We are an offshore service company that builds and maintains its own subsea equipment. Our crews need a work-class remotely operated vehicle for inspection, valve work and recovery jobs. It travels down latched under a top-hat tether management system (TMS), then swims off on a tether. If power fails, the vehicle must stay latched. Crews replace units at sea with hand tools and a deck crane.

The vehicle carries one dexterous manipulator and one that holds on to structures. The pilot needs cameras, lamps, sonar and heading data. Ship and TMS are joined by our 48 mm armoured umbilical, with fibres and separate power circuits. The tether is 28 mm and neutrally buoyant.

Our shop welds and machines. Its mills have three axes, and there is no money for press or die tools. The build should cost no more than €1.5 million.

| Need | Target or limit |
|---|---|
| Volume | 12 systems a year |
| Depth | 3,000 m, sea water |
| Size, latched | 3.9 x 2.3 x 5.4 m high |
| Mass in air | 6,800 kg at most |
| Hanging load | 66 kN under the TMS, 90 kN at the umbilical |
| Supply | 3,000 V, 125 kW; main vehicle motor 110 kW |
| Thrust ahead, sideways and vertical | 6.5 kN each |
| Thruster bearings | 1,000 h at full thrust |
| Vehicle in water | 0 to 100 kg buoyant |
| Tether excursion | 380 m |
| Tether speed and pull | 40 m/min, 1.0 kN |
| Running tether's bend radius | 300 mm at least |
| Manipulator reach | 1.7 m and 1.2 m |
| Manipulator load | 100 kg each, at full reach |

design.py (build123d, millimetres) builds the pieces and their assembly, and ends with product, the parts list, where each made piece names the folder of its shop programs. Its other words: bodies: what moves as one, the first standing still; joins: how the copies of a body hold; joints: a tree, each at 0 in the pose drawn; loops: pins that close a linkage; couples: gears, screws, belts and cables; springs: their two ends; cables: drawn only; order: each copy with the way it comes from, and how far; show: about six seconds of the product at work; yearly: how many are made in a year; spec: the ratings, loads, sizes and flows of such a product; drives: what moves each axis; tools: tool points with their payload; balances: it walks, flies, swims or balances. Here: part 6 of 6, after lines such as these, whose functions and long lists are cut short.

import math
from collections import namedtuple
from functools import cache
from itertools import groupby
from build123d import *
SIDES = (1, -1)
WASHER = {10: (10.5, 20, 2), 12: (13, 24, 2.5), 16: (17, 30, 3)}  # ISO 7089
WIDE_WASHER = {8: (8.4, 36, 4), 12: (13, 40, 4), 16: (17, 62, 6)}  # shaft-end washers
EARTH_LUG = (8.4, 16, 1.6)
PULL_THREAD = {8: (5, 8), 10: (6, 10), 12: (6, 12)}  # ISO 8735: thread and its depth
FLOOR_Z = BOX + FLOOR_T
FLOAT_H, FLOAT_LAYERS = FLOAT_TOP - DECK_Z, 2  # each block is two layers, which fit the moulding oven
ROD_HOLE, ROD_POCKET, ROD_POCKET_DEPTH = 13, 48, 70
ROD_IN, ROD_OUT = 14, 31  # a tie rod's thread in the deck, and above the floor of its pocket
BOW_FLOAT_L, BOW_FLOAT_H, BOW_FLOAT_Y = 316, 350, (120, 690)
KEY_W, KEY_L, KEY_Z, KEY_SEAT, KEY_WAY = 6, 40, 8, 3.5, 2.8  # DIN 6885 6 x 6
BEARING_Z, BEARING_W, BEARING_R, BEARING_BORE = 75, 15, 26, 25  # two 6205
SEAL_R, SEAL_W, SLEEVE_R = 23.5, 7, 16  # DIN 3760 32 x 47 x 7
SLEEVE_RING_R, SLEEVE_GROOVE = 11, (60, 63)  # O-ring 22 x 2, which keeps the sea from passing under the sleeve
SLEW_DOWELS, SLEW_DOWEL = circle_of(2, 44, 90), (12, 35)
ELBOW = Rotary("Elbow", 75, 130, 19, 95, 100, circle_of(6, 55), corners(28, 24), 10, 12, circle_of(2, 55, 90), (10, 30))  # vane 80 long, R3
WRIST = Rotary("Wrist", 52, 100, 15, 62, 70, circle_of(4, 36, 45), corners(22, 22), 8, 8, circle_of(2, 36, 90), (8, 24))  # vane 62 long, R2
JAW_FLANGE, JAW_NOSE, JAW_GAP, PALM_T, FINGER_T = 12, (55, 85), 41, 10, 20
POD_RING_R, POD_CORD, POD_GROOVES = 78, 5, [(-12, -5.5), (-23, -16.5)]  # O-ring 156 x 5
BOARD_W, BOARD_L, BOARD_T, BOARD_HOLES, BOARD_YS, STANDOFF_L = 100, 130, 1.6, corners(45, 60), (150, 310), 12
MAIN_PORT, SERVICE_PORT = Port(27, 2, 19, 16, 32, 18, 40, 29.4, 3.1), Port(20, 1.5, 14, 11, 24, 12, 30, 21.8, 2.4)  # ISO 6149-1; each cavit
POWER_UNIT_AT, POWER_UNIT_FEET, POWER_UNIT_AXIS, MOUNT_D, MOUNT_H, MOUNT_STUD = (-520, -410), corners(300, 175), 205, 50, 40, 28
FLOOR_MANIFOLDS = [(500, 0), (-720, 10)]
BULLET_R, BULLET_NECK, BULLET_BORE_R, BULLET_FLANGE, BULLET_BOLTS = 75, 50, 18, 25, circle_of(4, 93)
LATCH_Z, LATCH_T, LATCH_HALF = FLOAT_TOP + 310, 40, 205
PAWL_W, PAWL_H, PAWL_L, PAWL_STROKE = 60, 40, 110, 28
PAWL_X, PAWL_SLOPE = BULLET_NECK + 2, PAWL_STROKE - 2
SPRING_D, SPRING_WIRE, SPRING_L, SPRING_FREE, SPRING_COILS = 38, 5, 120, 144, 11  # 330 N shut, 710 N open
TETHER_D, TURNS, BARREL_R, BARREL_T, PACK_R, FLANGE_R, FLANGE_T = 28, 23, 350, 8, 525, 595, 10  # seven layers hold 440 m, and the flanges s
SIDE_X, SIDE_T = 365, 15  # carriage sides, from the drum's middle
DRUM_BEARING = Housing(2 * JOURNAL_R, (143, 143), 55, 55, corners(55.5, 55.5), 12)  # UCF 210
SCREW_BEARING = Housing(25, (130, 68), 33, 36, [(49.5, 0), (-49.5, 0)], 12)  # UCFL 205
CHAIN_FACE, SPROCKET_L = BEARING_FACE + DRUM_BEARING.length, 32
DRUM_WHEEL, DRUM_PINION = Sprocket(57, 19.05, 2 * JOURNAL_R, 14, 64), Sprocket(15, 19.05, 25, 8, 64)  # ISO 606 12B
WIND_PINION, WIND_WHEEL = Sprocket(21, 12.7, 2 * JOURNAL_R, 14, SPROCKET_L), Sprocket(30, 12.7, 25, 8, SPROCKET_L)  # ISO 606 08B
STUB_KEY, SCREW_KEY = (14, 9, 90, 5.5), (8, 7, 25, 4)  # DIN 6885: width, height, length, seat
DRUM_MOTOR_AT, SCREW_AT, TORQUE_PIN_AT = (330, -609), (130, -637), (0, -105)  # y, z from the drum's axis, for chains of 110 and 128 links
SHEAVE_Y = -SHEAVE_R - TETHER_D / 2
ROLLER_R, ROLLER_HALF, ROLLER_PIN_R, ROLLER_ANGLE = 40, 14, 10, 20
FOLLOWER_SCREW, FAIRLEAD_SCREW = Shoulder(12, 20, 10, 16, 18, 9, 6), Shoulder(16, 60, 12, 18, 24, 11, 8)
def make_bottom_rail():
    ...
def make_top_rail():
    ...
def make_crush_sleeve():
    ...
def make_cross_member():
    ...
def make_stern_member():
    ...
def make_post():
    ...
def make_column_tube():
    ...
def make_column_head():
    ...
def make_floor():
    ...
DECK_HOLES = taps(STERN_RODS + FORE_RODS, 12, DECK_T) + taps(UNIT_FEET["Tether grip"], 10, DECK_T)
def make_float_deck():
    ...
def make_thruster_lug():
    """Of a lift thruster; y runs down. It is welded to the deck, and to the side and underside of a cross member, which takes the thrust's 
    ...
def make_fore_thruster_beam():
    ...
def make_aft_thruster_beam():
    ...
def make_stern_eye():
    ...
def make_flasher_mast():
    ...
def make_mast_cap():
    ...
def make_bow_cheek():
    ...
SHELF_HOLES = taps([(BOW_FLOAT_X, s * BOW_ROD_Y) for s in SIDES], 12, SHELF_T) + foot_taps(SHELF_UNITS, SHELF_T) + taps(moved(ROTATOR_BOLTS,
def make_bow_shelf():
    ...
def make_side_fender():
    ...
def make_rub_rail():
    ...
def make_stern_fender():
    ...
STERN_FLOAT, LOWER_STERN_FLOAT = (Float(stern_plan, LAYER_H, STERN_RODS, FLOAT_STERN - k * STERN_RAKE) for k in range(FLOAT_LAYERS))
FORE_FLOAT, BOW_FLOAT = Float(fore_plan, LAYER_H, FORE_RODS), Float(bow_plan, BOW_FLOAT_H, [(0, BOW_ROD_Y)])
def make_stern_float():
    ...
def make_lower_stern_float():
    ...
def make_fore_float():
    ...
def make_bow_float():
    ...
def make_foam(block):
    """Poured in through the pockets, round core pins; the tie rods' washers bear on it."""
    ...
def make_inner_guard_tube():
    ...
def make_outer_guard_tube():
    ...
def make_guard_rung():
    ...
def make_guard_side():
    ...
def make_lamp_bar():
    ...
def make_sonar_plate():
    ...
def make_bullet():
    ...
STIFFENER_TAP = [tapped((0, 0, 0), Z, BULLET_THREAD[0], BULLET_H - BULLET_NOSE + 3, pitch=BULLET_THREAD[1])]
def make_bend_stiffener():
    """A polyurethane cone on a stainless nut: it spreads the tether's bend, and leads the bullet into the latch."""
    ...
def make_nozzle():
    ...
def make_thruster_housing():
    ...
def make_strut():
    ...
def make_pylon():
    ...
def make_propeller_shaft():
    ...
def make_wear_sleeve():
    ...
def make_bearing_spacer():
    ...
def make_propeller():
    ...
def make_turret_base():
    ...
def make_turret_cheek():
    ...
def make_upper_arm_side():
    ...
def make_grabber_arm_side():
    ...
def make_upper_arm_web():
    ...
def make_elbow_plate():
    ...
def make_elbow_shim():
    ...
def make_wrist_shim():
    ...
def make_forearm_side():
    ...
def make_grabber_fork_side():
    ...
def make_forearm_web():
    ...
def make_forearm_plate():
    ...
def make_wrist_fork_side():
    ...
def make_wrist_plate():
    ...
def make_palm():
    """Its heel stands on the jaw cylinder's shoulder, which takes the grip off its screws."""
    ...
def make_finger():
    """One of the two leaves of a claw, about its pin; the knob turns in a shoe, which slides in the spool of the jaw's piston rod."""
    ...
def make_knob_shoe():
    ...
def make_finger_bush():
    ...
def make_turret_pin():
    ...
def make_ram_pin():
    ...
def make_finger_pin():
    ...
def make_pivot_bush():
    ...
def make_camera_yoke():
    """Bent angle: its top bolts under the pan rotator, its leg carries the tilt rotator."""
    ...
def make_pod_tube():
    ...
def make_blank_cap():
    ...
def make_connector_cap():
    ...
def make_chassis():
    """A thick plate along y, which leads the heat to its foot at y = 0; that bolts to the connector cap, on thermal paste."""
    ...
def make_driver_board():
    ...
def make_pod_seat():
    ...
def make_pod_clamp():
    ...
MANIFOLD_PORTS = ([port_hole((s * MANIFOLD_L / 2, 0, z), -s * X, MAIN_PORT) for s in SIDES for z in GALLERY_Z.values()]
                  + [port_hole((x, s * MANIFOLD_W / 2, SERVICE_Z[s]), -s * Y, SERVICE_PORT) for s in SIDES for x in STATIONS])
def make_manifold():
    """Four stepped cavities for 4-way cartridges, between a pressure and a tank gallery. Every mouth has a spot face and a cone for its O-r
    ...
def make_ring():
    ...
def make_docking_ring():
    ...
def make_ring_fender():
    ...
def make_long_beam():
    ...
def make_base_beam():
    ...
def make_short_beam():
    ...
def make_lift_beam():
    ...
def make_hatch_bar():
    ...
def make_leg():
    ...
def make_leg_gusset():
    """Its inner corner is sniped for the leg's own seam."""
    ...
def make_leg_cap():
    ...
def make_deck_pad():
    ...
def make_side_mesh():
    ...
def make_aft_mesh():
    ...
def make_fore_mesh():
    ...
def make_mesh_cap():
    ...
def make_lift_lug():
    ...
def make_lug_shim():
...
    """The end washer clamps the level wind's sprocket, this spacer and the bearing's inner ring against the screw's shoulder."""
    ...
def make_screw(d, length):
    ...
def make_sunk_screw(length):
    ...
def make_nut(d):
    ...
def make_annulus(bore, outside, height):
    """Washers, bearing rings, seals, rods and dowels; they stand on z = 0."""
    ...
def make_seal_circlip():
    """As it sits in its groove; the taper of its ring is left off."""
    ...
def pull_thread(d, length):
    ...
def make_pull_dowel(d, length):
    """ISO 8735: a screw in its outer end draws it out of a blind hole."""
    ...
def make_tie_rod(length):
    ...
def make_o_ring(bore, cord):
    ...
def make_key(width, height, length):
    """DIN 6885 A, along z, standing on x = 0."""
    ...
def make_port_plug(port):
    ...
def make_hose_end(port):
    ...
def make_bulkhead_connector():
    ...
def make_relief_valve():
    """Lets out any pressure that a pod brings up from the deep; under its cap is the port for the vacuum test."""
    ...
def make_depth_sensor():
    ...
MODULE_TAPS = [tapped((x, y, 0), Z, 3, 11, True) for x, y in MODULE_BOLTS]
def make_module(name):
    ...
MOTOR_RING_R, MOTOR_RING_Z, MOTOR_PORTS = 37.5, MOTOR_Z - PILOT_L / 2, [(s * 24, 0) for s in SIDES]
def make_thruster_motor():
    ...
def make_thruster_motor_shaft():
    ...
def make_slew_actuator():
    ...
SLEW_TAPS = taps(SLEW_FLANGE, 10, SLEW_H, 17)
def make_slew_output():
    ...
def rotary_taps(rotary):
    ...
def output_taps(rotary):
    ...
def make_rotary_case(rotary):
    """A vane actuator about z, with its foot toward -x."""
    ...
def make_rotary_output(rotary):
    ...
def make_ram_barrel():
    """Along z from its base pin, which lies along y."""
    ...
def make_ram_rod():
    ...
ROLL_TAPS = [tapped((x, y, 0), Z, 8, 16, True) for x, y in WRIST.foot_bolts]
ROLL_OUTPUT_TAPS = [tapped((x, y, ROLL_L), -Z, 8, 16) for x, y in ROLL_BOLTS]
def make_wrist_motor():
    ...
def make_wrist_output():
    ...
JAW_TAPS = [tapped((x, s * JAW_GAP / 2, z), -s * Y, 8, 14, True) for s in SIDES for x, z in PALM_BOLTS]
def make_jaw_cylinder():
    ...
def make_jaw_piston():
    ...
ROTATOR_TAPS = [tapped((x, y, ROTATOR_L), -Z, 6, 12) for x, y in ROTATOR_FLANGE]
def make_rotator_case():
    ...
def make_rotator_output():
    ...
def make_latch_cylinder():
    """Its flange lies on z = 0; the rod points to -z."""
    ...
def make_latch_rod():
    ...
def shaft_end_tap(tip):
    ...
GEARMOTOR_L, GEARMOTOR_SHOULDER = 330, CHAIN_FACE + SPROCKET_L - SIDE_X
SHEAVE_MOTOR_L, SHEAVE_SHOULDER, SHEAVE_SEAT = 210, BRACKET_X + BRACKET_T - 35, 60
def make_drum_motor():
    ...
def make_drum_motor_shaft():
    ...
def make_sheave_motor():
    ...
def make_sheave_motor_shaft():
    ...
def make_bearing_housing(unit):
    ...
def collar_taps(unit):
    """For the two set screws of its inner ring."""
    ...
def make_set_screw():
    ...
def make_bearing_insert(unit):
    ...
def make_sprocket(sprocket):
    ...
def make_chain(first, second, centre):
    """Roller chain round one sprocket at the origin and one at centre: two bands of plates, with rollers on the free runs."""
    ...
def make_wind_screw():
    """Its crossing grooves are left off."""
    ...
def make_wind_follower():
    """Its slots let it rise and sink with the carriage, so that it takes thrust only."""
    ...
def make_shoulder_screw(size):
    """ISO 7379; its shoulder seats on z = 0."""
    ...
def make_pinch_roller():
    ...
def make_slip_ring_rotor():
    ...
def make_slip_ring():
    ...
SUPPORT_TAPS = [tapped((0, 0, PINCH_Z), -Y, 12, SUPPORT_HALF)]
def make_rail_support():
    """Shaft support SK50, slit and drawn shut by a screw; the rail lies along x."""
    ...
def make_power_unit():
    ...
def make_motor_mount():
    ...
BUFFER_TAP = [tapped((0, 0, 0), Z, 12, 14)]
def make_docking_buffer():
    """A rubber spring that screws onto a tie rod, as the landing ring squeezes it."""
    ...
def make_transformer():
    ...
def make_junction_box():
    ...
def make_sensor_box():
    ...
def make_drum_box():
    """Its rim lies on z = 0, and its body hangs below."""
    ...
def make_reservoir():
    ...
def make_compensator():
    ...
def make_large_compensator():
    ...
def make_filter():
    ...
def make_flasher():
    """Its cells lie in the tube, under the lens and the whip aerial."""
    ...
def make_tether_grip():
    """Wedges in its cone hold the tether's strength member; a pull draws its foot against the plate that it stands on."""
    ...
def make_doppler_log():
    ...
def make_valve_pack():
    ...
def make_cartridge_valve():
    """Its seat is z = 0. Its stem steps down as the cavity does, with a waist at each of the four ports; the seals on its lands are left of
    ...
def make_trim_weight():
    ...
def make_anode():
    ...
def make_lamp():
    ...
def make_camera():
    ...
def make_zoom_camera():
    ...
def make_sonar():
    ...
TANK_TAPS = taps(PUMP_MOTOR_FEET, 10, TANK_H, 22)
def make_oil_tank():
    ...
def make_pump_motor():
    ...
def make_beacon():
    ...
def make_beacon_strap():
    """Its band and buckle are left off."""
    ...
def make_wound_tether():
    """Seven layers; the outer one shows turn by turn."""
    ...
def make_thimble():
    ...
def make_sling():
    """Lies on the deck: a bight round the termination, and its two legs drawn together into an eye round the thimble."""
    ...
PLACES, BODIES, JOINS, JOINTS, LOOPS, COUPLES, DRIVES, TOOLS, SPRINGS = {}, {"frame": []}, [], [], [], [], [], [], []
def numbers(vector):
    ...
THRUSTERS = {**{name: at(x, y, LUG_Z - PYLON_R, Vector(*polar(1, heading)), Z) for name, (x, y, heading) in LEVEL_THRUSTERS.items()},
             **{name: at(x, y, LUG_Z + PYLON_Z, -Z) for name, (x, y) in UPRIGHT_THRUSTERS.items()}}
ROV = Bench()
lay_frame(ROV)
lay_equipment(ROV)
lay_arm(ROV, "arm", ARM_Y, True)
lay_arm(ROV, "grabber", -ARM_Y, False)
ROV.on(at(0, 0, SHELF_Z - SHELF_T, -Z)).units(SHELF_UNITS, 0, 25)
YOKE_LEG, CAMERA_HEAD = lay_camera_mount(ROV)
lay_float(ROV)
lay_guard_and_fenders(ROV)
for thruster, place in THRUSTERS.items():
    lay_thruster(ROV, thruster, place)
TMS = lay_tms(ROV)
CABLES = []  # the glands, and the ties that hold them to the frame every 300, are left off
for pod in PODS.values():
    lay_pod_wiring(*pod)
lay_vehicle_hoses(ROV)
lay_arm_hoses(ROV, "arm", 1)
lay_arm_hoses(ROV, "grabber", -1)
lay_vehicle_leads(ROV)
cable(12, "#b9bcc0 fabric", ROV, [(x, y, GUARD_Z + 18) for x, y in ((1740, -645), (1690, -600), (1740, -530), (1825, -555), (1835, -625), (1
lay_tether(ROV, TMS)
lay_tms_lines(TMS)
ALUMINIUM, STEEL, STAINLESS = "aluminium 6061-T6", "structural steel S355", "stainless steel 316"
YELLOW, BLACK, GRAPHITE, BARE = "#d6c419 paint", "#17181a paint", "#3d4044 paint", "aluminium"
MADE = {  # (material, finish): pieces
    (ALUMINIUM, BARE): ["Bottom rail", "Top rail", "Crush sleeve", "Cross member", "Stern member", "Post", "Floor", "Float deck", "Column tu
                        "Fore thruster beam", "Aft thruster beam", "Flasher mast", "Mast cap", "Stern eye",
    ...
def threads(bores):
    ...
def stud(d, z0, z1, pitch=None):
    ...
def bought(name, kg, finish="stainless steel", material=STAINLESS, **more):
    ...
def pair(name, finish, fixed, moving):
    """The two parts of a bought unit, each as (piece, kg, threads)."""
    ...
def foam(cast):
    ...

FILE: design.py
def pieces():
    standard = {"Screw": "ISO4762", "Sunk screw": "ISO10642", "Set screw": "ISO4026", "Nut": "ISO7040", "Washer": "ISO7089"}
    listed = {name: {"bought": f"{standard[kind]} {size}", "finish": "stainless steel", "material": STAINLESS} for name in PLACES for kind, _, size in [name.rpartition(" ")] if kind in standard}
    listed |= {name: {"folder": name.lower().replace(" ", "_"), "material": material, "finish": finish} for (material, finish), names in MADE.items() for name in names}
    listed["Torque pin"]["threads"] = stud(12, 1 - SIDE_T, -3)
    for name, bores in (("Carriage side", SIDE_HOLES), ("Float deck", DECK_HOLES), ("Bow shelf", SHELF_HOLES)):
        listed[name]["threads"] = threads(bores)
    return listed | {
        **{f"End washer M{d}": bought(f"shaft end washer {bore} x {outside} x {t}, A4", outside**2 * t * 6e-6) for d, (bore, outside, t) in WIDE_WASHER.items()},
        **{f"Tie rod {length}": {"bought": f"ROD M12x{length}", "finish": "stainless steel", "material": STAINLESS} for length in (ROD_IN + height - ROD_POCKET_DEPTH + ROD_OUT for height in (BOW_FLOAT_H, FLOAT_H))},
        "Bearing inner ring": {"bought": "BEARING 6205"}, "Bearing outer ring": {"bought": "BEARING 6205"},
        "Motor O ring": {"bought": "ORING 75x3", "material": "rubber NBR"}, "Pod O ring": {"bought": "ORING 156x5", "material": "rubber NBR"},
        "Sleeve O ring": {"bought": "ORING 22x2", "material": "rubber NBR"}, "Standoff": {"bought": "STANDOFF M3x12"}, "Finger dowel": {"bought": "ISO2338 6x40", "material": STAINLESS},
        **{f"Dowel {d}x{length}": bought(f"pull dowel ISO 8735 {d} m6 x {length}, stainless, tapped M{PULL_THREAD[d][0]}, with air flat", d**2 * length * 5.5e-6, threads=threads(pull_thread(d, length)))
           for d, length in (WRIST.dowel, ELBOW.dowel, SLEW_DOWEL)},
        **{name: bought(f"shoulder screw ISO 7379 {size.d} x {size.length}, M{size.thread}, A4", kg, threads=stud(size.thread, 0, -size.thread_l))
           for name, size, kg in (("Shoulder screw", FOLLOWER_SCREW, 0.04), ("Fairlead screw", FAIRLEAD_SCREW, 0.15))},
        "Shaft seal": bought("radial shaft seal DIN 3760 32 x 47 x 7, NBR, pressure type", 0.012, "black rubber", "rubber NBR"),
        "Seal circlip": bought("circlip DIN 472 47 x 1.75, stainless", 0.008, material="stainless spring steel 301"),
        "Propeller key": bought("parallel key DIN 6885 A 6 x 6 x 40, A4", 0.011), "Drum key": bought("parallel key DIN 6885 A 14 x 9 x 90, A4", 0.09),
        "Screw key": bought("parallel key DIN 6885 A 8 x 7 x 25, A4", 0.01),
        **{f"{size} {piece}": bought(f"{kind} ISO 6149 M{port.d} x {port.pitch} with its O-ring", kg * (port.d / 20) ** 2, threads=stud(port.d, 0, -port.stud, port.pitch))
           for size, port in (("Main", MAIN_PORT), ("Service", SERVICE_PORT)) for piece, kind, kg in (("plug", "port plug", 0.06), ("hose end", "swaged hose end", 0.09))},
        "Bulkhead connector": bought("wet-mate bulkhead connector M16 x 1.5 with its plug, 21 pins, 300 V 5 A a pin, 700 bar", 0.15, "black rubber", threads=stud(16, 0, -20, 1.5)),
        "Optical connector": bought("optical bulkhead connector M16 x 1.5 with its plug, 4 single-mode fibres, 700 bar", 0.15, threads=stud(16, 0, -20, 1.5)),
        "Relief valve": bought("pressure relief valve M16 x 1.5 with vacuum test port, opens outward at 0.7 bar, 700 bar", 0.08, threads=stud(16, 0, -20, 1.5)),
        "Depth sensor": bought("pressure sensor 400 bar, 24 V, M16 x 1.5", 0.2, threads=stud(16, 0, -20, 1.5)),
        "DC supply": bought("power supply 120 V AC to 24 V DC, 600 W, conduction cooled, with fused outputs", 0.9, BARE, ALUMINIUM, threads=threads(MODULE_TAPS)),
        "Multiplexer": bought("fibre multiplexer and controller with gyro, 8 video and 36 serial channels, 8 switch and 2 counter inputs, 24 V 20 W", 0.6, BLACK, ALUMINIUM, threads=threads(MODULE_TAPS)),
        "Cartridge valve": bought("proportional 4/3 cartridge valve M27 x 2 with its seals, both ports to tank in the middle, 60 L/min 250 bar, wet coils 24 V 0.8 A", 1.3, BLACK,
                                  threads=stud(MAIN_PORT.d, 0, -MAIN_PORT.stud, MAIN_PORT.pitch)),
        **{f"{name} foam": foam(make_foam(block)) for name, block in (("Lower stern", LOWER_STERN_FLOAT), ("Stern", STERN_FLOAT), ("Fore", FORE_FLOAT), ("Bow", BOW_FLOAT))},
        "Landing foam": foam(make_landing_foam()),
        **pair("hydraulic piston motor 23 cc, 207 bar, 1500 rpm, ISO 3019-2 80 B4, its case open along the shaft", BLACK, ("Thruster motor", 7, []), ("Thruster motor shaft", 2, [])),
        **pair("hydraulic rotary actuator 1000 N m, 240 deg, flange mount, with position sensor and load-holding valves", GRAPHITE, ("Slew actuator", 11, []), ("Slew output", 6, threads(SLEW_TAPS))),
        **pair("hydraulic vane actuator 1500 N m, 270 deg, with position sensor and load-holding valves", GRAPHITE, ("Elbow actuator", 11, threads(rotary_taps(ELBOW))), ("Elbow output", 6, threads(output_taps(ELBOW)))),
        **pair("hydraulic vane actuator 700 N m, 180 deg, with position sensor and load-holding valves", GRAPHITE, ("Wrist actuator", 4, threads(rotary_taps(WRIST))), ("Wrist actuator output", 2.5, threads(output_taps(WRIST)))),
        **pair("hydraulic cylinder 50/30 x 280, 207 bar, eyes 32 H7, with position sensor and load-holding valves", GRAPHITE, ("Ram barrel", 4.5, []), ("Ram rod", 2.8, [])),
        **pair("hydraulic gerotor wrist motor 170 N m, 35 rpm, with spring-applied brake and oil swivel for the jaw", GRAPHITE, ("Wrist motor", 3.5, threads(ROLL_TAPS)), ("Wrist output", 2, threads(ROLL_OUTPUT_TAPS))),
        **pair("hydraulic cylinder 50/20 x 14, 207 bar, with spool rod end and load-holding valves", GRAPHITE, ("Jaw cylinder", 1.6, threads(JAW_TAPS)), ("Jaw piston", 0.9, [])),
        **pair("subsea rotator actuator 40 N m, 24 V 1.5 A, worm geared, with encoder", BLACK, ("Rotator", 1.3, []), ("Rotator output", 0.5, threads(ROTATOR_TAPS))),
        **pair("hydraulic cylinder 25/20 x 28, single acting, 140 bar, with end sensors", "stainless steel", ("Latch cylinder", 0.8, []), ("Latch rod", 0.4, stud(12, -SPRING_L, -SPRING_L - 20))),
        **pair("hydraulic gear motor 10 cc with 10:1 planetary gearbox, spring-applied slipping brake and constant-tension valve, 190 N m", BLACK, ("Drum motor", 24, []), ("Drum motor shaft", 2.5, threads(shaft_end_tap(1 - GEARMOTOR_SHOULDER - DRUM_PINION.hub)))),
        **pair("hydraulic orbital wheel motor 250 cc with spring-applied brake and payout counter", "#a9adb5 paint", ("Sheave motor", 14, []), ("Sheave motor shaft", 3, threads(shaft_end_tap(1 - SHEAVE_SHOULDER - SHEAVE_SEAT)))),
        **pair("flange bearing unit UCF 210, stainless", "stainless steel", ("Drum bearing", 1.9, []), ("Drum bearing insert", 0.8, threads(collar_taps(DRUM_BEARING)))),
        **pair("flange bearing unit UCFL 205, stainless", "stainless steel", ("Screw bearing", 0.5, []), ("Screw bearing insert", 0.2, threads(collar_taps(SCREW_BEARING)))),
        **pair("self-reversing lead screw 40 x 40, stroke 616, with follower", "stainless steel", ("Wind follower", 2.6, []), ("Wind screw", 7, threads(shaft_end_tap(1 - CHAIN_FACE - SPROCKET_L)))),
        **pair("oil-filled slip ring 4.5 kV 30 A, 6 passes, with optical rotary joint, and a moulded pigtail with a 30 mm plug on its rotor", "stainless steel", ("Slip ring", 9, []), ("Slip ring rotor", 5, stud(36, 0, -22, 2))),
        "Drum wheel": bought("sprocket ISO 606 12B, 57 teeth, stainless", 13), "Drum pinion": bought("sprocket ISO 606 12B, 15 teeth, stainless", 1.3),
        "Wind pinion": bought("sprocket ISO 606 08B, 21 teeth, stainless", 0.5), "Wind wheel": bought("sprocket ISO 606 08B, 30 teeth, stainless", 1.1),
        "Drum chain": bought("roller chain ISO 606 12B, 110 links, stainless", 2.5), "Wind chain": bought("roller chain ISO 606 08B, 128 links, stainless", 1.2),
        "Rail support": bought("shaft support SK50, clamping", 1.1, BARE, ALUMINIUM, threads=threads(SUPPORT_TAPS)),
        "Pinch roller": bought("roller 80 x 28, bore 20, polyurethane tyre on a plain acetal hub", 0.17, "#c8641e plastic", "TPU"),
        "Earth lug": bought("earth ring lug M8 with toothed lock washer", 0.002),
        "Tether grip": bought("flanged wedge grip for 28 mm tether, 20 kN", 3.5),
        "Power unit": bought("subsea hydraulic power unit: oil-filled motor 3000 V 110 kW, pumps 140 and 90 L/min at 207 bar", 420, BLACK, ALUMINIUM),
        "Motor mount": bought("rubber mount 50 x 40 with M12 studs", 0.3, "black rubber", threads=stud(12, 0, -17) + stud(12, MOUNT_H, MOUNT_H + MOUNT_STUD)),
        "Docking buffer": bought("rubber buffer 40 x 70 on a bonded stainless plate with M12 socket, 40 N/mm", 0.15, "black rubber", "rubber NR", threads=threads(BUFFER_TAP)),
        "Bend stiffener": bought("polyurethane bend stiffener for 28 mm tether, on a stainless nut M48 x 2", 1.2, "black rubber", "TPU", threads=threads(STIFFENER_TAP)),
        "Socket resin": bought("socketing resin, poured round the broomed armour wires", 1.2, "#5a6b58 plastic", "resin"),
        "Transformer": bought("oil-filled termination box with transformer 3000 V to 120 V, 4 kVA, and a fuse for each outlet", 170, GRAPHITE, ALUMINIUM),
        "Junction box": bought("oil-filled junction box with transformer 3000 V to 120 V, 2 kVA, and a fuse for each outlet", 110, GRAPHITE, ALUMINIUM),
        "Sensor box": bought("oil-filled junction box 250 V, 48 ways, with a fuse for each outlet", 4, "#e6e3d8 plastic", "acetal (POM)"),
        "Drum box": bought("oil-filled junction box 4.5 kV, 6 ways and a fibre splice tray, with tether gland and keyed socket", 11, GRAPHITE, ALUMINIUM),
        "Reservoir": bought("compensated oil reservoir 28 L with level sensor, filled", 52, BLACK, ALUMINIUM),
        "Compensator": bought("oil compensator 2.7 L, filled", 8, BLACK, "acetal (POM)"), "Filter": bought("pressure filter 10 micron, 250 L/min 250 bar", 18),
        "Large compensator": bought("oil compensator 6.5 L with level sensor, filled", 17, BLACK, "acetal (POM)"),
        "Valve pack": bought("eight-station proportional valve pack with its driver, 207 bar, 24 V 4 A", 38, GRAPHITE, ALUMINIUM),
        "Doppler log": bought("Doppler velocity log 600 kHz, 24 V 10 W", 12, "#2a4f9a paint", ALUMINIUM),
        "Flasher": bought("recovery flasher and radio beacon with its own cells", 4, BLACK, ALUMINIUM),
        "Lamp": bought("subsea LED lamp 120 V 100 W, switched and dimmed over RS-485", 1.4, BLACK, ALUMINIUM), "Camera": bought("subsea camera 24 V 5 W", 1.8), "Zoom camera": bought("subsea zoom camera 24 V 10 W", 2.6),
        "Sonar": bought("scanning sonar head 675 kHz, 24 V 12 W", 2, "black plastic", ALUMINIUM),
        "Trim weight": bought("lead trim weight 26.5 kg", 26.5, "#5c6068 paint", "zinc"),
        "Anode": bought("zinc anode 2.5 kg", 2.5, "zinc", "zinc"),
        "Oil tank": bought("compensated oil tank 20 L with filter, level sensor and relief valve 160 bar, filled", 48, YELLOW, ALUMINIUM, threads=threads(TANK_TAPS)),
        "Pump motor": bought("subsea pump motor 3000 V 7.5 kW with pressure-compensated piston pump, 0 to 28 L/min at 140 bar", 75, "#c9cbd0 paint", ALUMINIUM),
        "Beacon": bought("acoustic positioning beacon with its own cells", 9, "#d8dade paint", ALUMINIUM), "Beacon strap": bought("rubber-lined stainless band clamp 40 wide", 0.2, "black rubber", "rubber EPDM"),
        "Wound tether": bought("neutrally buoyant tether cable 28 mm, 3 kV motor and instrument cores with fibres, 440 m wound on the drum", 280, "#f2cf1d plastic", "HDPE"),
        "Sling": bought("sleeved polyester round sling 12 t", 9, "#5c1f30 plastic", "fabric"),
        "Thimble": bought("open cast thimble for a 12 t sling", 9, "#8b8d98 paint"),
    }


def copies(shape, piece):
    return [place * shape for place in PLACES[piece]]


if __name__ == "__main__":
    assembly = Compound(children=[
        *copies(make_bottom_rail(), "Bottom rail"),  # Bottom rail
        *copies(make_stern_member(), "Stern member"),  # Stern member
        *copies(make_cross_member(), "Cross member"),  # Cross member
        *copies(make_floor(), "Floor"),  # Floor
        *copies(make_post(), "Post"),  # Post
        *copies(make_top_rail(), "Top rail"),  # Top rail
        *copies(make_crush_sleeve(), "Crush sleeve"),  # Crush sleeve
        *copies(make_float_deck(), "Float deck"),  # Float deck
        *copies(make_column_tube(), "Column tube"),  # Column tube
        *copies(make_column_head(), "Column head"),  # Column head
        *copies(make_thruster_lug(), "Thruster lug"),  # Thruster lug
        *copies(make_fore_thruster_beam(), "Fore thruster beam"),  # Fore thruster beam
        *copies(make_aft_thruster_beam(), "Aft thruster beam"),  # Aft thruster beam
        *copies(make_flasher_mast(), "Flasher mast"),  # Flasher mast
        *copies(make_mast_cap(), "Mast cap"),  # Mast cap
        *copies(make_stern_eye(), "Stern eye"),  # Stern eye
        *copies(make_bow_cheek(), "Bow cheek"),  # Bow cheek
        *copies(make_bow_shelf(), "Bow shelf"),  # Bow shelf
        *copies(make_tether_grip(), "Tether grip"),  # Tether grip
        *copies(make_annulus(*EARTH_LUG), "Earth lug"),  # Earth lug
        *copies(make_reservoir(), "Reservoir"),  # Reservoir
        *copies(make_motor_mount(), "Motor mount"),  # Motor mount
        *copies(make_power_unit(), "Power unit"),  # Power unit
        *copies(make_manifold(), "Manifold"),  # Manifold
        *copies(make_cartridge_valve(), "Cartridge valve"),  # Cartridge valve
        *copies(make_port_plug(MAIN_PORT), "Main plug"),  # Main plug
        *copies(make_hose_end(MAIN_PORT), "Main hose end"),  # Main hose end
        *copies(make_hose_end(SERVICE_PORT), "Service hose end"),  # Service hose end
        *copies(make_port_plug(SERVICE_PORT), "Service plug"),  # Service plug
        *copies(make_pod_tube(), "Pod tube"),  # Pod tube
        *copies(make_blank_cap(), "Blank cap"),  # Blank cap
        *copies(make_relief_valve(), "Relief valve"),  # Relief valve
        *copies(make_o_ring(2 * POD_RING_R, POD_CORD), "Pod O ring"),  # Pod O ring
        *copies(make_connector_cap(), "Connector cap"),  # Connector cap
        *copies(make_bulkhead_connector(), "Bulkhead connector"),  # Bulkhead connector
        *copies(make_depth_sensor(), "Depth sensor"),  # Depth sensor
        *copies(make_bulkhead_connector(), "Optical connector"),  # Optical connector
        *copies(make_chassis(), "Chassis"),  # Chassis
        *copies(make_annulus(3, 4.2, STANDOFF_L), "Standoff"),  # Standoff
        *copies(make_module("DC supply"), "DC supply"),  # DC supply
        *copies(make_module("Multiplexer"), "Multiplexer"),  # Multiplexer
        *copies(make_driver_board(), "Driver board"),  # Driver board
        *copies(make_pod_seat(), "Pod seat"),  # Pod seat
        *copies(make_pod_clamp(), "Pod clamp"),  # Pod clamp
        *copies(make_filter(), "Filter"),  # Filter
        *copies(make_sensor_box(), "Sensor box"),  # Sensor box
        *copies(make_compensator(), "Compensator"),  # Compensator
        *copies(make_large_compensator(), "Large compensator"),  # Large compensator
        *copies(make_valve_pack(), "Valve pack"),  # Valve pack
        *copies(make_lamp(), "Lamp"),  # Lamp
        *copies(make_camera(), "Camera"),  # Camera
        *copies(make_transformer(), "Transformer"),  # Transformer
        *copies(make_doppler_log(), "Doppler log"),  # Doppler log
        *copies(make_trim_weight(), "Trim weight"),  # Trim weight
        *copies(make_anode(), "Anode"),  # Anode
        *copies(make_slew_actuator(), "Slew actuator"),  # Slew actuator
        *copies(make_slew_output(), "Slew output"),  # Slew output
        *copies(make_turret_base(), "Turret base"),  # Turret base
        *copies(make_turret_cheek(), "Turret cheek"),  # Turret cheek
        *copies(make_elbow_plate(), "Elbow plate"),  # Elbow plate
        *copies(make_upper_arm_side(), "Upper arm side"),  # Upper arm side
        *copies(make_upper_arm_web(), "Upper arm web"),  # Upper arm web
        *copies(make_pivot_bush(), "Pivot bush"),  # Pivot bush
        *copies(make_rotary_case(ELBOW), "Elbow actuator"),  # Elbow actuator
        *copies(make_rotary_output(ELBOW), "Elbow output"),  # Elbow output
        *copies(make_turret_pin(), "Turret pin"),  # Turret pin
        *copies(make_ram_barrel(), "Ram barrel"),  # Ram barrel
        *copies(make_ram_rod(), "Ram rod"),  # Ram rod
        *copies(make_ram_pin(), "Ram pin"),  # Ram pin
        *copies(make_forearm_plate(), "Forearm plate"),  # Forearm plate
        *copies(make_forearm_side(), "Forearm side"),  # Forearm side
        *copies(make_forearm_web(), "Forearm web"),  # Forearm web
        *copies(make_elbow_shim(), "Elbow shim"),  # Elbow shim
        *copies(make_wrist_shim(), "Wrist shim"),  # Wrist shim
        *copies(make_rotary_case(WRIST), "Wrist actuator"),  # Wrist actuator
        *copies(make_rotary_output(WRIST), "Wrist actuator output"),  # Wrist actuator output
        *copies(make_wrist_plate(), "Wrist plate"),  # Wrist plate
        *copies(make_wrist_fork_side(), "Wrist fork side"),  # Wrist fork side
        *copies(make_wrist_motor(), "Wrist motor"),  # Wrist motor
        *copies(make_wrist_output(), "Wrist output"),  # Wrist output
        *copies(make_jaw_cylinder(), "Jaw cylinder"),  # Jaw cylinder
        *copies(make_jaw_piston(), "Jaw piston"),  # Jaw piston
        *copies(make_finger(), "Finger"),  # Finger
        *copies(make_finger_bush(), "Finger bush"),  # Finger bush
        *copies(make_knob_shoe(), "Knob shoe"),  # Knob shoe
        *copies(make_annulus(0, 6, 2 * FINGER_T), "Finger dowel"),  # Finger dowel
        *copies(make_palm(), "Palm"),  # Palm
        *copies(make_finger_pin(), "Finger pin"),  # Finger pin
        *copies(make_grabber_arm_side(), "Grabber arm side"),  # Grabber arm side
        *copies(make_grabber_fork_side(), "Grabber fork side"),  # Grabber fork side
        *copies(make_rotator_case(), "Rotator"),  # Rotator
        *copies(make_rotator_output(), "Rotator output"),  # Rotator output
        *copies(make_camera_yoke(), "Camera yoke"),  # Camera yoke
        *copies(make_zoom_camera(), "Zoom camera"),  # Zoom camera
        *copies(make_bullet(), "Bullet"),  # Bullet
        *copies(make_bend_stiffener(), "Bend stiffener"),  # Bend stiffener
        *copies(make_flasher(), "Flasher"),  # Flasher
        *copies(make_lower_stern_float(), "Lower stern float"),  # Lower stern float
        *copies(make_foam(LOWER_STERN_FLOAT), "Lower stern foam"),  # Lower stern foam
        *copies(make_stern_float(), "Stern float"),  # Stern float
        *copies(make_foam(STERN_FLOAT), "Stern foam"),  # Stern foam
        *copies(make_fore_float(), "Fore float"),  # Fore float
        *copies(make_foam(FORE_FLOAT), "Fore foam"),  # Fore foam
        *copies(make_bow_float(), "Bow float"),  # Bow float
        *copies(make_foam(BOW_FLOAT), "Bow foam"),  # Bow foam
        *copies(make_inner_guard_tube(), "Inner guard tube"),  # Inner guard tube
        *copies(make_guard_rung(), "Guard rung"),  # Guard rung
        *copies(make_outer_guard_tube(), "Outer guard tube"),  # Outer guard tube
        *copies(make_guard_side(), "Guard side"),  # Guard side
        *copies(make_lamp_bar(), "Lamp bar"),  # Lamp bar
        *copies(make_sonar_plate(), "Sonar plate"),  # Sonar plate
        *copies(make_sonar(), "Sonar"),  # Sonar
        *copies(make_stern_fender(), "Stern fender"),  # Stern fender
        *copies(make_side_fender(), "Side fender"),  # Side fender
        *copies(make_rub_rail(), "Rub rail"),  # Rub rail
        *copies(make_thruster_housing(), "Thruster housing"),  # Thruster housing
        *copies(make_pylon(), "Pylon"),  # Pylon
        *copies(make_strut(), "Strut"),  # Strut
        *copies(make_nozzle(), "Nozzle"),  # Nozzle
        *copies(make_propeller_shaft(), "Propeller shaft"),  # Propeller shaft
        *copies(make_annulus(BEARING_BORE, 33.6, BEARING_W), "Bearing inner ring"),  # Bearing inner ring
        *copies(make_annulus(34.2, 2 * BEARING_R, BEARING_W), "Bearing outer ring"),  # Bearing outer ring
        *copies(make_o_ring(2 * SLEEVE_RING_R, 2), "Sleeve O ring"),  # Sleeve O ring
        *copies(make_bearing_spacer(), "Bearing spacer"),  # Bearing spacer
        *copies(make_thruster_motor(), "Thruster motor"),  # Thruster motor
        *copies(make_thruster_motor_shaft(), "Thruster motor shaft"),  # Thruster motor shaft
        *copies(make_o_ring(2 * MOTOR_RING_R, 3), "Motor O ring"),  # Motor O ring
        *copies(make_annulus(2 * SLEEVE_R, 2 * SEAL_R, SEAL_W), "Shaft seal"),  # Shaft seal
        *copies(make_seal_circlip(), "Seal circlip"),  # Seal circlip
        *copies(make_wear_sleeve(), "Wear sleeve"),  # Wear sleeve
        *copies(make_key(KEY_W, KEY_W, KEY_L), "Propeller key"),  # Propeller key
        *copies(make_propeller(), "Propeller"),  # Propeller
        *copies(make_ring(), "Ring"),  # Ring
        *copies(make_base_beam(), "Base beam"),  # Base beam
        *copies(make_latch_hanger(), "Latch hanger"),  # Latch hanger
        *copies(make_docking_stub(), "Docking stub"),  # Docking stub
        *copies(make_docking_rib(), "Docking rib"),  # Docking rib
        *copies(make_docking_ring(), "Docking ring"),  # Docking ring
        *copies(make_sheave_bracket(), "Sheave bracket"),  # Sheave bracket
        *copies(make_spring_seat(), "Spring seat"),  # Spring seat
        *copies(make_fairlead_bracket(), "Fairlead bracket"),  # Fairlead bracket
        *copies(make_fairlead_roller(), "Fairlead roller"),  # Fairlead roller
        *copies(make_shoulder_screw(FAIRLEAD_SCREW), "Fairlead screw"),  # Fairlead screw
        *copies(make_follower_post(), "Follower post"),  # Follower post
        *copies(make_fore_tray(), "Fore tray"),  # Fore tray
        *copies(make_aft_tray(), "Aft tray"),  # Aft tray
        *copies(make_leg(), "Leg"),  # Leg
        *copies(make_leg_cap(), "Leg cap"),  # Leg cap
        *copies(make_rail_shelf(), "Rail shelf"),  # Rail shelf
        *copies(make_docking_buffer(), "Docking buffer"),  # Docking buffer
        *copies(make_latch_plate(), "Latch plate"),  # Latch plate
        *copies(make_funnel(), "Funnel"),  # Funnel
        *copies(make_landing_ring(), "Landing ring"),  # Landing ring
        *copies(make_landing_foam(), "Landing foam"),  # Landing foam
        *copies(make_pawl_guide(), "Pawl guide"),  # Pawl guide
        *copies(make_sheave_motor(), "Sheave motor"),  # Sheave motor
        *copies(make_sheave_motor_shaft(), "Sheave motor shaft"),  # Sheave motor shaft
        *copies(make_sheave_hub(), "Sheave hub"),  # Sheave hub
        *copies(make_sheave_cheek(), "Sheave cheek"),  # Sheave cheek
        *copies(make_sheave_liner(), "Sheave liner"),  # Sheave liner
        *copies(make_roller_arm(), "Roller arm"),  # Roller arm
        *copies(make_roller_arm_pin(), "Roller arm pin"),  # Roller arm pin
        *copies(make_pinch_spring(), "Pinch spring"),  # Pinch spring
        *copies(make_roller_pin(), "Roller pin"),  # Roller pin
        *copies(make_pinch_roller(), "Pinch roller"),  # Pinch roller
        *copies(make_oil_tank(), "Oil tank"),  # Oil tank
        *copies(make_pump_motor(), "Pump motor"),  # Pump motor
        *copies(make_junction_box(), "Junction box"),  # Junction box
        *copies(make_guide_tube(), "Guide tube"),  # Guide tube
        *copies(make_carriage_side(), "Carriage side"),  # Carriage side
        *copies(make_guide_bush(), "Guide bush"),  # Guide bush
        *copies(make_drum_motor(), "Drum motor"),  # Drum motor
        *copies(make_drum_motor_shaft(), "Drum motor shaft"),  # Drum motor shaft
        *copies(make_drum_barrel(), "Drum barrel"),  # Drum barrel
        *copies(make_tether_anchor(), "Tether anchor"),  # Tether anchor
        *copies(make_drum_box(), "Drum box"),  # Drum box
        *copies(make_drum_flange(), "Drum flange"),  # Drum flange
        *copies(make_slip_ring_stub(), "Slip ring stub"),  # Slip ring stub
        *copies(make_drive_stub(), "Drive stub"),  # Drive stub
        *copies(make_wind_screw(), "Wind screw"),  # Wind screw
        *copies(make_wind_follower(), "Wind follower"),  # Wind follower
        *copies(make_bearing_housing(DRUM_BEARING), "Drum bearing"),  # Drum bearing
        *copies(make_bearing_insert(DRUM_BEARING), "Drum bearing insert"),  # Drum bearing insert
        *copies(make_bearing_housing(SCREW_BEARING), "Screw bearing"),  # Screw bearing
        *copies(make_bearing_insert(SCREW_BEARING), "Screw bearing insert"),  # Screw bearing insert
        *copies(make_key(*STUB_KEY[:3]), "Drum key"),  # Drum key
        *copies(make_key(*SCREW_KEY[:3]), "Screw key"),  # Screw key
        *copies(make_wind_spacer(), "Wind spacer"),  # Wind spacer
        *copies(make_sprocket(WIND_PINION), "Wind pinion"),  # Wind pinion
        *copies(make_sprocket(WIND_WHEEL), "Wind wheel"),  # Wind wheel
        *copies(make_chain(WIND_PINION, WIND_WHEEL, SCREW_AT), "Wind chain"),  # Wind chain
        *copies(make_sprocket(DRUM_WHEEL), "Drum wheel"),  # Drum wheel
        *copies(make_sprocket(DRUM_PINION), "Drum pinion"),  # Drum pinion
        *copies(make_chain(DRUM_WHEEL, DRUM_PINION, DRUM_MOTOR_AT), "Drum chain"),  # Drum chain
        *copies(make_chain_tensioner(), "Chain tensioner"),  # Chain tensioner
        *copies(make_torque_pin(), "Torque pin"),  # Torque pin
        *copies(make_slip_ring(), "Slip ring"),  # Slip ring
        *copies(make_slip_ring_rotor(), "Slip ring rotor"),  # Slip ring rotor
        *copies(make_shuttle_rail(), "Shuttle rail"),  # Shuttle rail
        *copies(make_rail_support(), "Rail support"),  # Rail support
        *copies(make_long_beam(), "Long beam"),  # Long beam
        *copies(make_short_beam(), "Short beam"),  # Short beam
        *copies(make_lift_beam(), "Lift beam"),  # Lift beam
        *copies(make_lift_lug(), "Lift lug"),  # Lift lug
        *copies(make_lug_shim(), "Lug shim"),  # Lug shim
        *copies(make_leg_gusset(), "Leg gusset"),  # Leg gusset
        *copies(make_mesh_cap(), "Mesh cap"),  # Mesh cap
        *copies(make_hatch_bar(), "Hatch bar"),  # Hatch bar
        *copies(make_side_mesh(), "Side mesh"),  # Side mesh
        *copies(make_fore_mesh(), "Fore mesh"),  # Fore mesh
        *copies(make_aft_mesh(), "Aft mesh"),  # Aft mesh
        *copies(make_deck_pad(), "Deck pad"),  # Deck pad
        *copies(make_termination(), "Termination"),  # Termination
        *copies(make_socket_resin(), "Socket resin"),  # Socket resin
        *copies(make_termination_base(), "Termination base"),  # Termination base
        *copies(make_thimble(), "Thimble"),  # Thimble
        *copies(make_sling(), "Sling"),  # Sling
        *copies(make_wound_tether(), "Wound tether"),  # Wound tether
        *copies(make_beacon(), "Beacon"),  # Beacon
        *copies(make_beacon_strap(), "Beacon strap"),  # Beacon strap
        *copies(make_ring_fender(), "Ring fender"),  # Ring fender
        *copies(make_latch_cylinder(), "Latch cylinder"),  # Latch cylinder
        *copies(make_latch_rod(), "Latch rod"),  # Latch rod
        *copies(make_pawl_spring(), "Pawl spring"),  # Pawl spring
        *copies(make_pawl(), "Pawl"),  # Pawl
        *copies(make_pull_dowel(*WRIST.dowel), "Dowel 8x24"),  # Dowel 8x24
        *copies(make_pull_dowel(*ELBOW.dowel), "Dowel 10x30"),  # Dowel 10x30
        *copies(make_pull_dowel(*SLEW_DOWEL), "Dowel 12x35"),  # Dowel 12x35
        *copies(make_shoulder_screw(FOLLOWER_SCREW), "Shoulder screw"),  # Shoulder screw
        *copies(make_annulus(*WIDE_WASHER[8]), "End washer M8"),  # End washer M8
        *copies(make_annulus(*WIDE_WASHER[12]), "End washer M12"),  # End washer M12
        *copies(make_annulus(*WIDE_WASHER[16]), "End washer M16"),  # End washer M16
        *copies(make_nut(8), "Nut M8"),  # Nut M8
        *copies(make_nut(10), "Nut M10"),  # Nut M10
        *copies(make_nut(12), "Nut M12"),  # Nut M12
        *copies(make_nut(16), "Nut M16"),  # Nut M16
        *copies(make_nut(20), "Nut M20"),  # Nut M20
        *copies(make_screw(3, 8), "Screw M3x8"),  # Screw M3x8
        *copies(make_screw(3, 20), "Screw M3x20"),  # Screw M3x20
        *copies(make_screw(6, 12), "Screw M6x12"),  # Screw M6x12
        *copies(make_screw(6, 14), "Screw M6x14"),  # Screw M6x14
        *copies(make_screw(6, 16), "Screw M6x16"),  # Screw M6x16
        *copies(make_screw(6, 20), "Screw M6x20"),  # Screw M6x20
        *copies(make_screw(6, 22), "Screw M6x22"),  # Screw M6x22
        *copies(make_screw(6, 35), "Screw M6x35"),  # Screw M6x35
        *copies(make_screw(8, 12), "Screw M8x12"),  # Screw M8x12
        *copies(make_screw(8, 20), "Screw M8x20"),  # Screw M8x20
        *copies(make_screw(8, 22), "Screw M8x22"),  # Screw M8x22
        *copies(make_screw(8, 25), "Screw M8x25"),  # Screw M8x25
        *copies(make_screw(8, 30), "Screw M8x30"),  # Screw M8x30
        *copies(make_screw(8, 40), "Screw M8x40"),  # Screw M8x40
        *copies(make_screw(8, 60), "Screw M8x60"),  # Screw M8x60
        *copies(make_screw(10, 22), "Screw M10x22"),  # Screw M10x22
        *copies(make_screw(10, 25), "Screw M10x25"),  # Screw M10x25
        *copies(make_screw(10, 30), "Screw M10x30"),  # Screw M10x30
        *copies(make_screw(10, 35), "Screw M10x35"),  # Screw M10x35
        *copies(make_screw(10, 60), "Screw M10x60"),  # Screw M10x60
        *copies(make_screw(10, 110), "Screw M10x110"),  # Screw M10x110
        *copies(make_screw(10, 200), "Screw M10x200"),  # Screw M10x200
        *copies(make_screw(12, 30), "Screw M12x30"),  # Screw M12x30
        *copies(make_screw(12, 35), "Screw M12x35"),  # Screw M12x35
        *copies(make_screw(12, 40), "Screw M12x40"),  # Screw M12x40
        *copies(make_screw(12, 45), "Screw M12x45"),  # Screw M12x45
        *copies(make_screw(12, 55), "Screw M12x55"),  # Screw M12x55
        *copies(make_screw(12, 65), "Screw M12x65"),  # Screw M12x65
        *copies(make_screw(12, 80), "Screw M12x80"),  # Screw M12x80
        *copies(make_screw(12, 140), "Screw M12x140"),  # Screw M12x140
        *copies(make_screw(12, 170), "Screw M12x170"),  # Screw M12x170
        *copies(make_screw(12, 190), "Screw M12x190"),  # Screw M12x190
        *copies(make_screw(16, 25), "Screw M16x25"),  # Screw M16x25
        *copies(make_screw(16, 35), "Screw M16x35"),  # Screw M16x35
        *copies(make_screw(16, 40), "Screw M16x40"),  # Screw M16x40
        *copies(make_screw(16, 150), "Screw M16x150"),  # Screw M16x150
        *copies(make_screw(20, 70), "Screw M20x70"),  # Screw M20x70
        *copies(make_screw(20, 75), "Screw M20x75"),  # Screw M20x75
        *copies(make_screw(20, 180), "Screw M20x180"),  # Screw M20x180
        *copies(make_set_screw(), "Set screw M8x10"),  # Set screw M8x10

        *copies(make_sunk_screw(25), "Sunk screw M8x25"),  # Sunk screw M8x25
        *copies(make_sunk_screw(30), "Sunk screw M8x30"),  # Sunk screw M8x30
        *copies(make_sunk_screw(45), "Sunk screw M8x45"),  # Sunk screw M8x45
        *copies(make_tie_rod(325), "Tie rod 325"),  # Tie rod 325
        *copies(make_tie_rod(715), "Tie rod 715"),  # Tie rod 715
        *copies(make_annulus(*WASHER[10]), "Washer M10"),  # Washer M10
        *copies(make_annulus(*WASHER[12]), "Washer M12"),  # Washer M12
        *copies(make_annulus(*WASHER[16]), "Washer M16"),  # Washer M16
    ])

def work(seconds, turns, **moves):
    return {"move": {**{name: 360 * turns for name in THRUSTERS}, **{name.replace("_", " "): value for name, value in moves.items()}}, "seconds": seconds}


def gallery(port):
    """Just inside that port of the fore manifold."""
    return numbers(Vector(*FLOOR_MANIFOLDS[0], FLOOR_Z) + MANIFOLD_PORTS[port].at)


def pay_out(length):
    """What the drum, the sheave and the roller do while so much tether runs out."""
    turn = lambda radius: round(math.degrees(length / radius))
    return {"dock": length, "drum": turn(PACK_R + TETHER_D / 2), "drive_sheave": turn(SHEAVE_Y), "pinch_roller": turn(ROLLER_R)}


product = {
    "name": "Work-class ROV with top-hat tether management system",
    "yearly": 12,
    "pieces": pieces(),
    "bodies": BODIES,
    "joins": JOINS,
    "joints": sorted(JOINTS, key=lambda joint: joint["name"] != "dock"),
    "loops": LOOPS,
    "couples": COUPLES,
    "springs": SPRINGS,
    "drives": DRIVES,
    "tools": TOOLS,
    # Supply: the umbilical brings the fibres and three circuits of 3 kV to the TMS junction box. Each has its own cores, and its own contactor and insulation monitor on the ship:
    #   vehicle motor, three phases, 27 A, soft-started: through three passes of the slip ring, the drum's box and the tether to the termination box and the power unit;
    #   TMS motor, three phases, 2 A; and instruments, one phase, 2 A: to the transformer in each box (two more passes), so that they run with both motors off.
    #   120 V from each transformer: 6 A, fused at 10 A, to the DC supply, on doubled pins of plug 2 of its pod; and on leads of their own, fused at 6 A, to the lamps' boxes.
    #   There each lamp (0.8 A) has a fuse of 2 A; it is switched and dimmed over RS-485.
    #   Earth: a core of umbilical and tether (the sixth pass) runs to each box, and from there to its frame's stud, its pump motor, and the screw in its pod's cap.
    #   24 V 25 A from each DC supply: multiplexer, driver boards, valve packs (4 A each), rotators (1.5 A each), cameras, sonar, Doppler log and depth sensor.
    #   The fibres run from each box to its pod's optical connector, and on to the multiplexer.
    # Drivers: each board has eight low-side outputs of 0.8 A, for the two coils of four cartridges. The vehicle's first board works the aft manifold
    #   (plug 3, aft box, with the stern lamp, camera and Doppler log), its second the fore one (plug 1, middle box); the TMS board works latches, sheave and drum (plug 3).
    #   Plug 4 feeds the vehicle's fore box: cameras, rotators, sonar, and the valve packs, which drive the arms and read their position sensors through the bundles.
    #   In the TMS, plugs 3 and 4 bring the camera, each latch's two end sensors, the tank's level and the sheave's payout counter to the multiplexer; payout stops with five turns left on the drum.
    # Oil: 207 bar from the power unit's pressure-compensated pumps; 140 L/min turns four thrusters at full speed, for 740 kgf of surge or sway, and is shared out when more run.
    #   The TMS's pump holds 140 bar, and strokes back when no valve is open; a relief valve guards it. Its brakes are let off by their motors' own pressure.
    #   A low tank stops that pump. The junction box, the slip ring, the drum's box and the drum's gearbox each have a compensator, apart from the working oil.
    #   The sheave sets the tether's speed; the drum's constant-tension valve keeps 0.3 kN on the tether between them, and gives its full pull for docking.
    # Stop: the button on the ship opens the motors' contactors and drops the valves' 24 V. Every valve then centres, the brakes and load-holding valves hold, and the pawls spring shut.
    "cables": CABLES,
    "order": ROV.steps,
    "balances": True,
    "show": [
        work(0.4, 0, latch_1=PAWL_STROKE, latch_2=PAWL_STROKE),
        work(1.3, 2, **pay_out(750), camera_pan=-35),
        work(1.3, 4, arm_shoulder=55, arm_elbow=-105, grabber_shoulder=60, grabber_elbow=-65, camera_pan=0, camera_tilt=25),
        work(0.9, 5, arm_azimuth=-12, arm_wrist_pitch=-50, arm_wrist_yaw=25, arm_jaw=13, grabber_azimuth=10, grabber_jaw=13, grabber_roll=90),
        work(0.8, 6, arm_jaw=0, grabber_jaw=0, arm_roll=180),
        work(1.3, 8, **pay_out(0), arm_azimuth=0, arm_shoulder=0, arm_elbow=0, arm_wrist_pitch=0, arm_wrist_yaw=0, grabber_azimuth=0, grabber_shoulder=0, grabber_elbow=0, grabber_roll=0, camera_tilt=0),
        work(0.3, 8, latch_1=0, latch_2=0),
    ],
    "spec": {
        "grams": 6100000,
        "size": [3450, 2040, 4835], "volts": 3000, "watts": 125000, "ip": 68,
        "loads": [*({"on": f"Pawl-{k}", "newtons": 33000, "way": [0, 0, -1], "at": numbers(TMS.point(s * (PAWL_X + BULLET_R) / 2, 0, LATCH_Z + LATCH_T + PAWL_H))} for k, s in enumerate(SIDES, 1)),
                  {"on": "Bullet-1", "newtons": 66000, "way": [0, 0, 1]},
                  {"on": "Termination-1", "newtons": 90000, "way": [0, 0, 1]},  # the latch's load and the TMS itself
                  {"on": "Drum barrel-1", "newtons": 9000, "way": [0, 0, -1]},  # the wound tether at 3 g
                  *({"on": f"Propeller-{k}", "newtons": 2600, "way": numbers(place.z_axis.direction)} for k, place in enumerate(THRUSTERS.values(), 1)),
                  *({"on": tool["on"], "newtons": 10 * tool["payload_kg"], "way": [0, 0, -1], "at": tool["at"]} for tool in TOOLS),
                  {"in": "Manifold-1", "bar": 207}],
        "flows": [{"of": "oil", "bar": 207, "in": gallery(1), "out": gallery(3), "bore": 6}],
    },
}
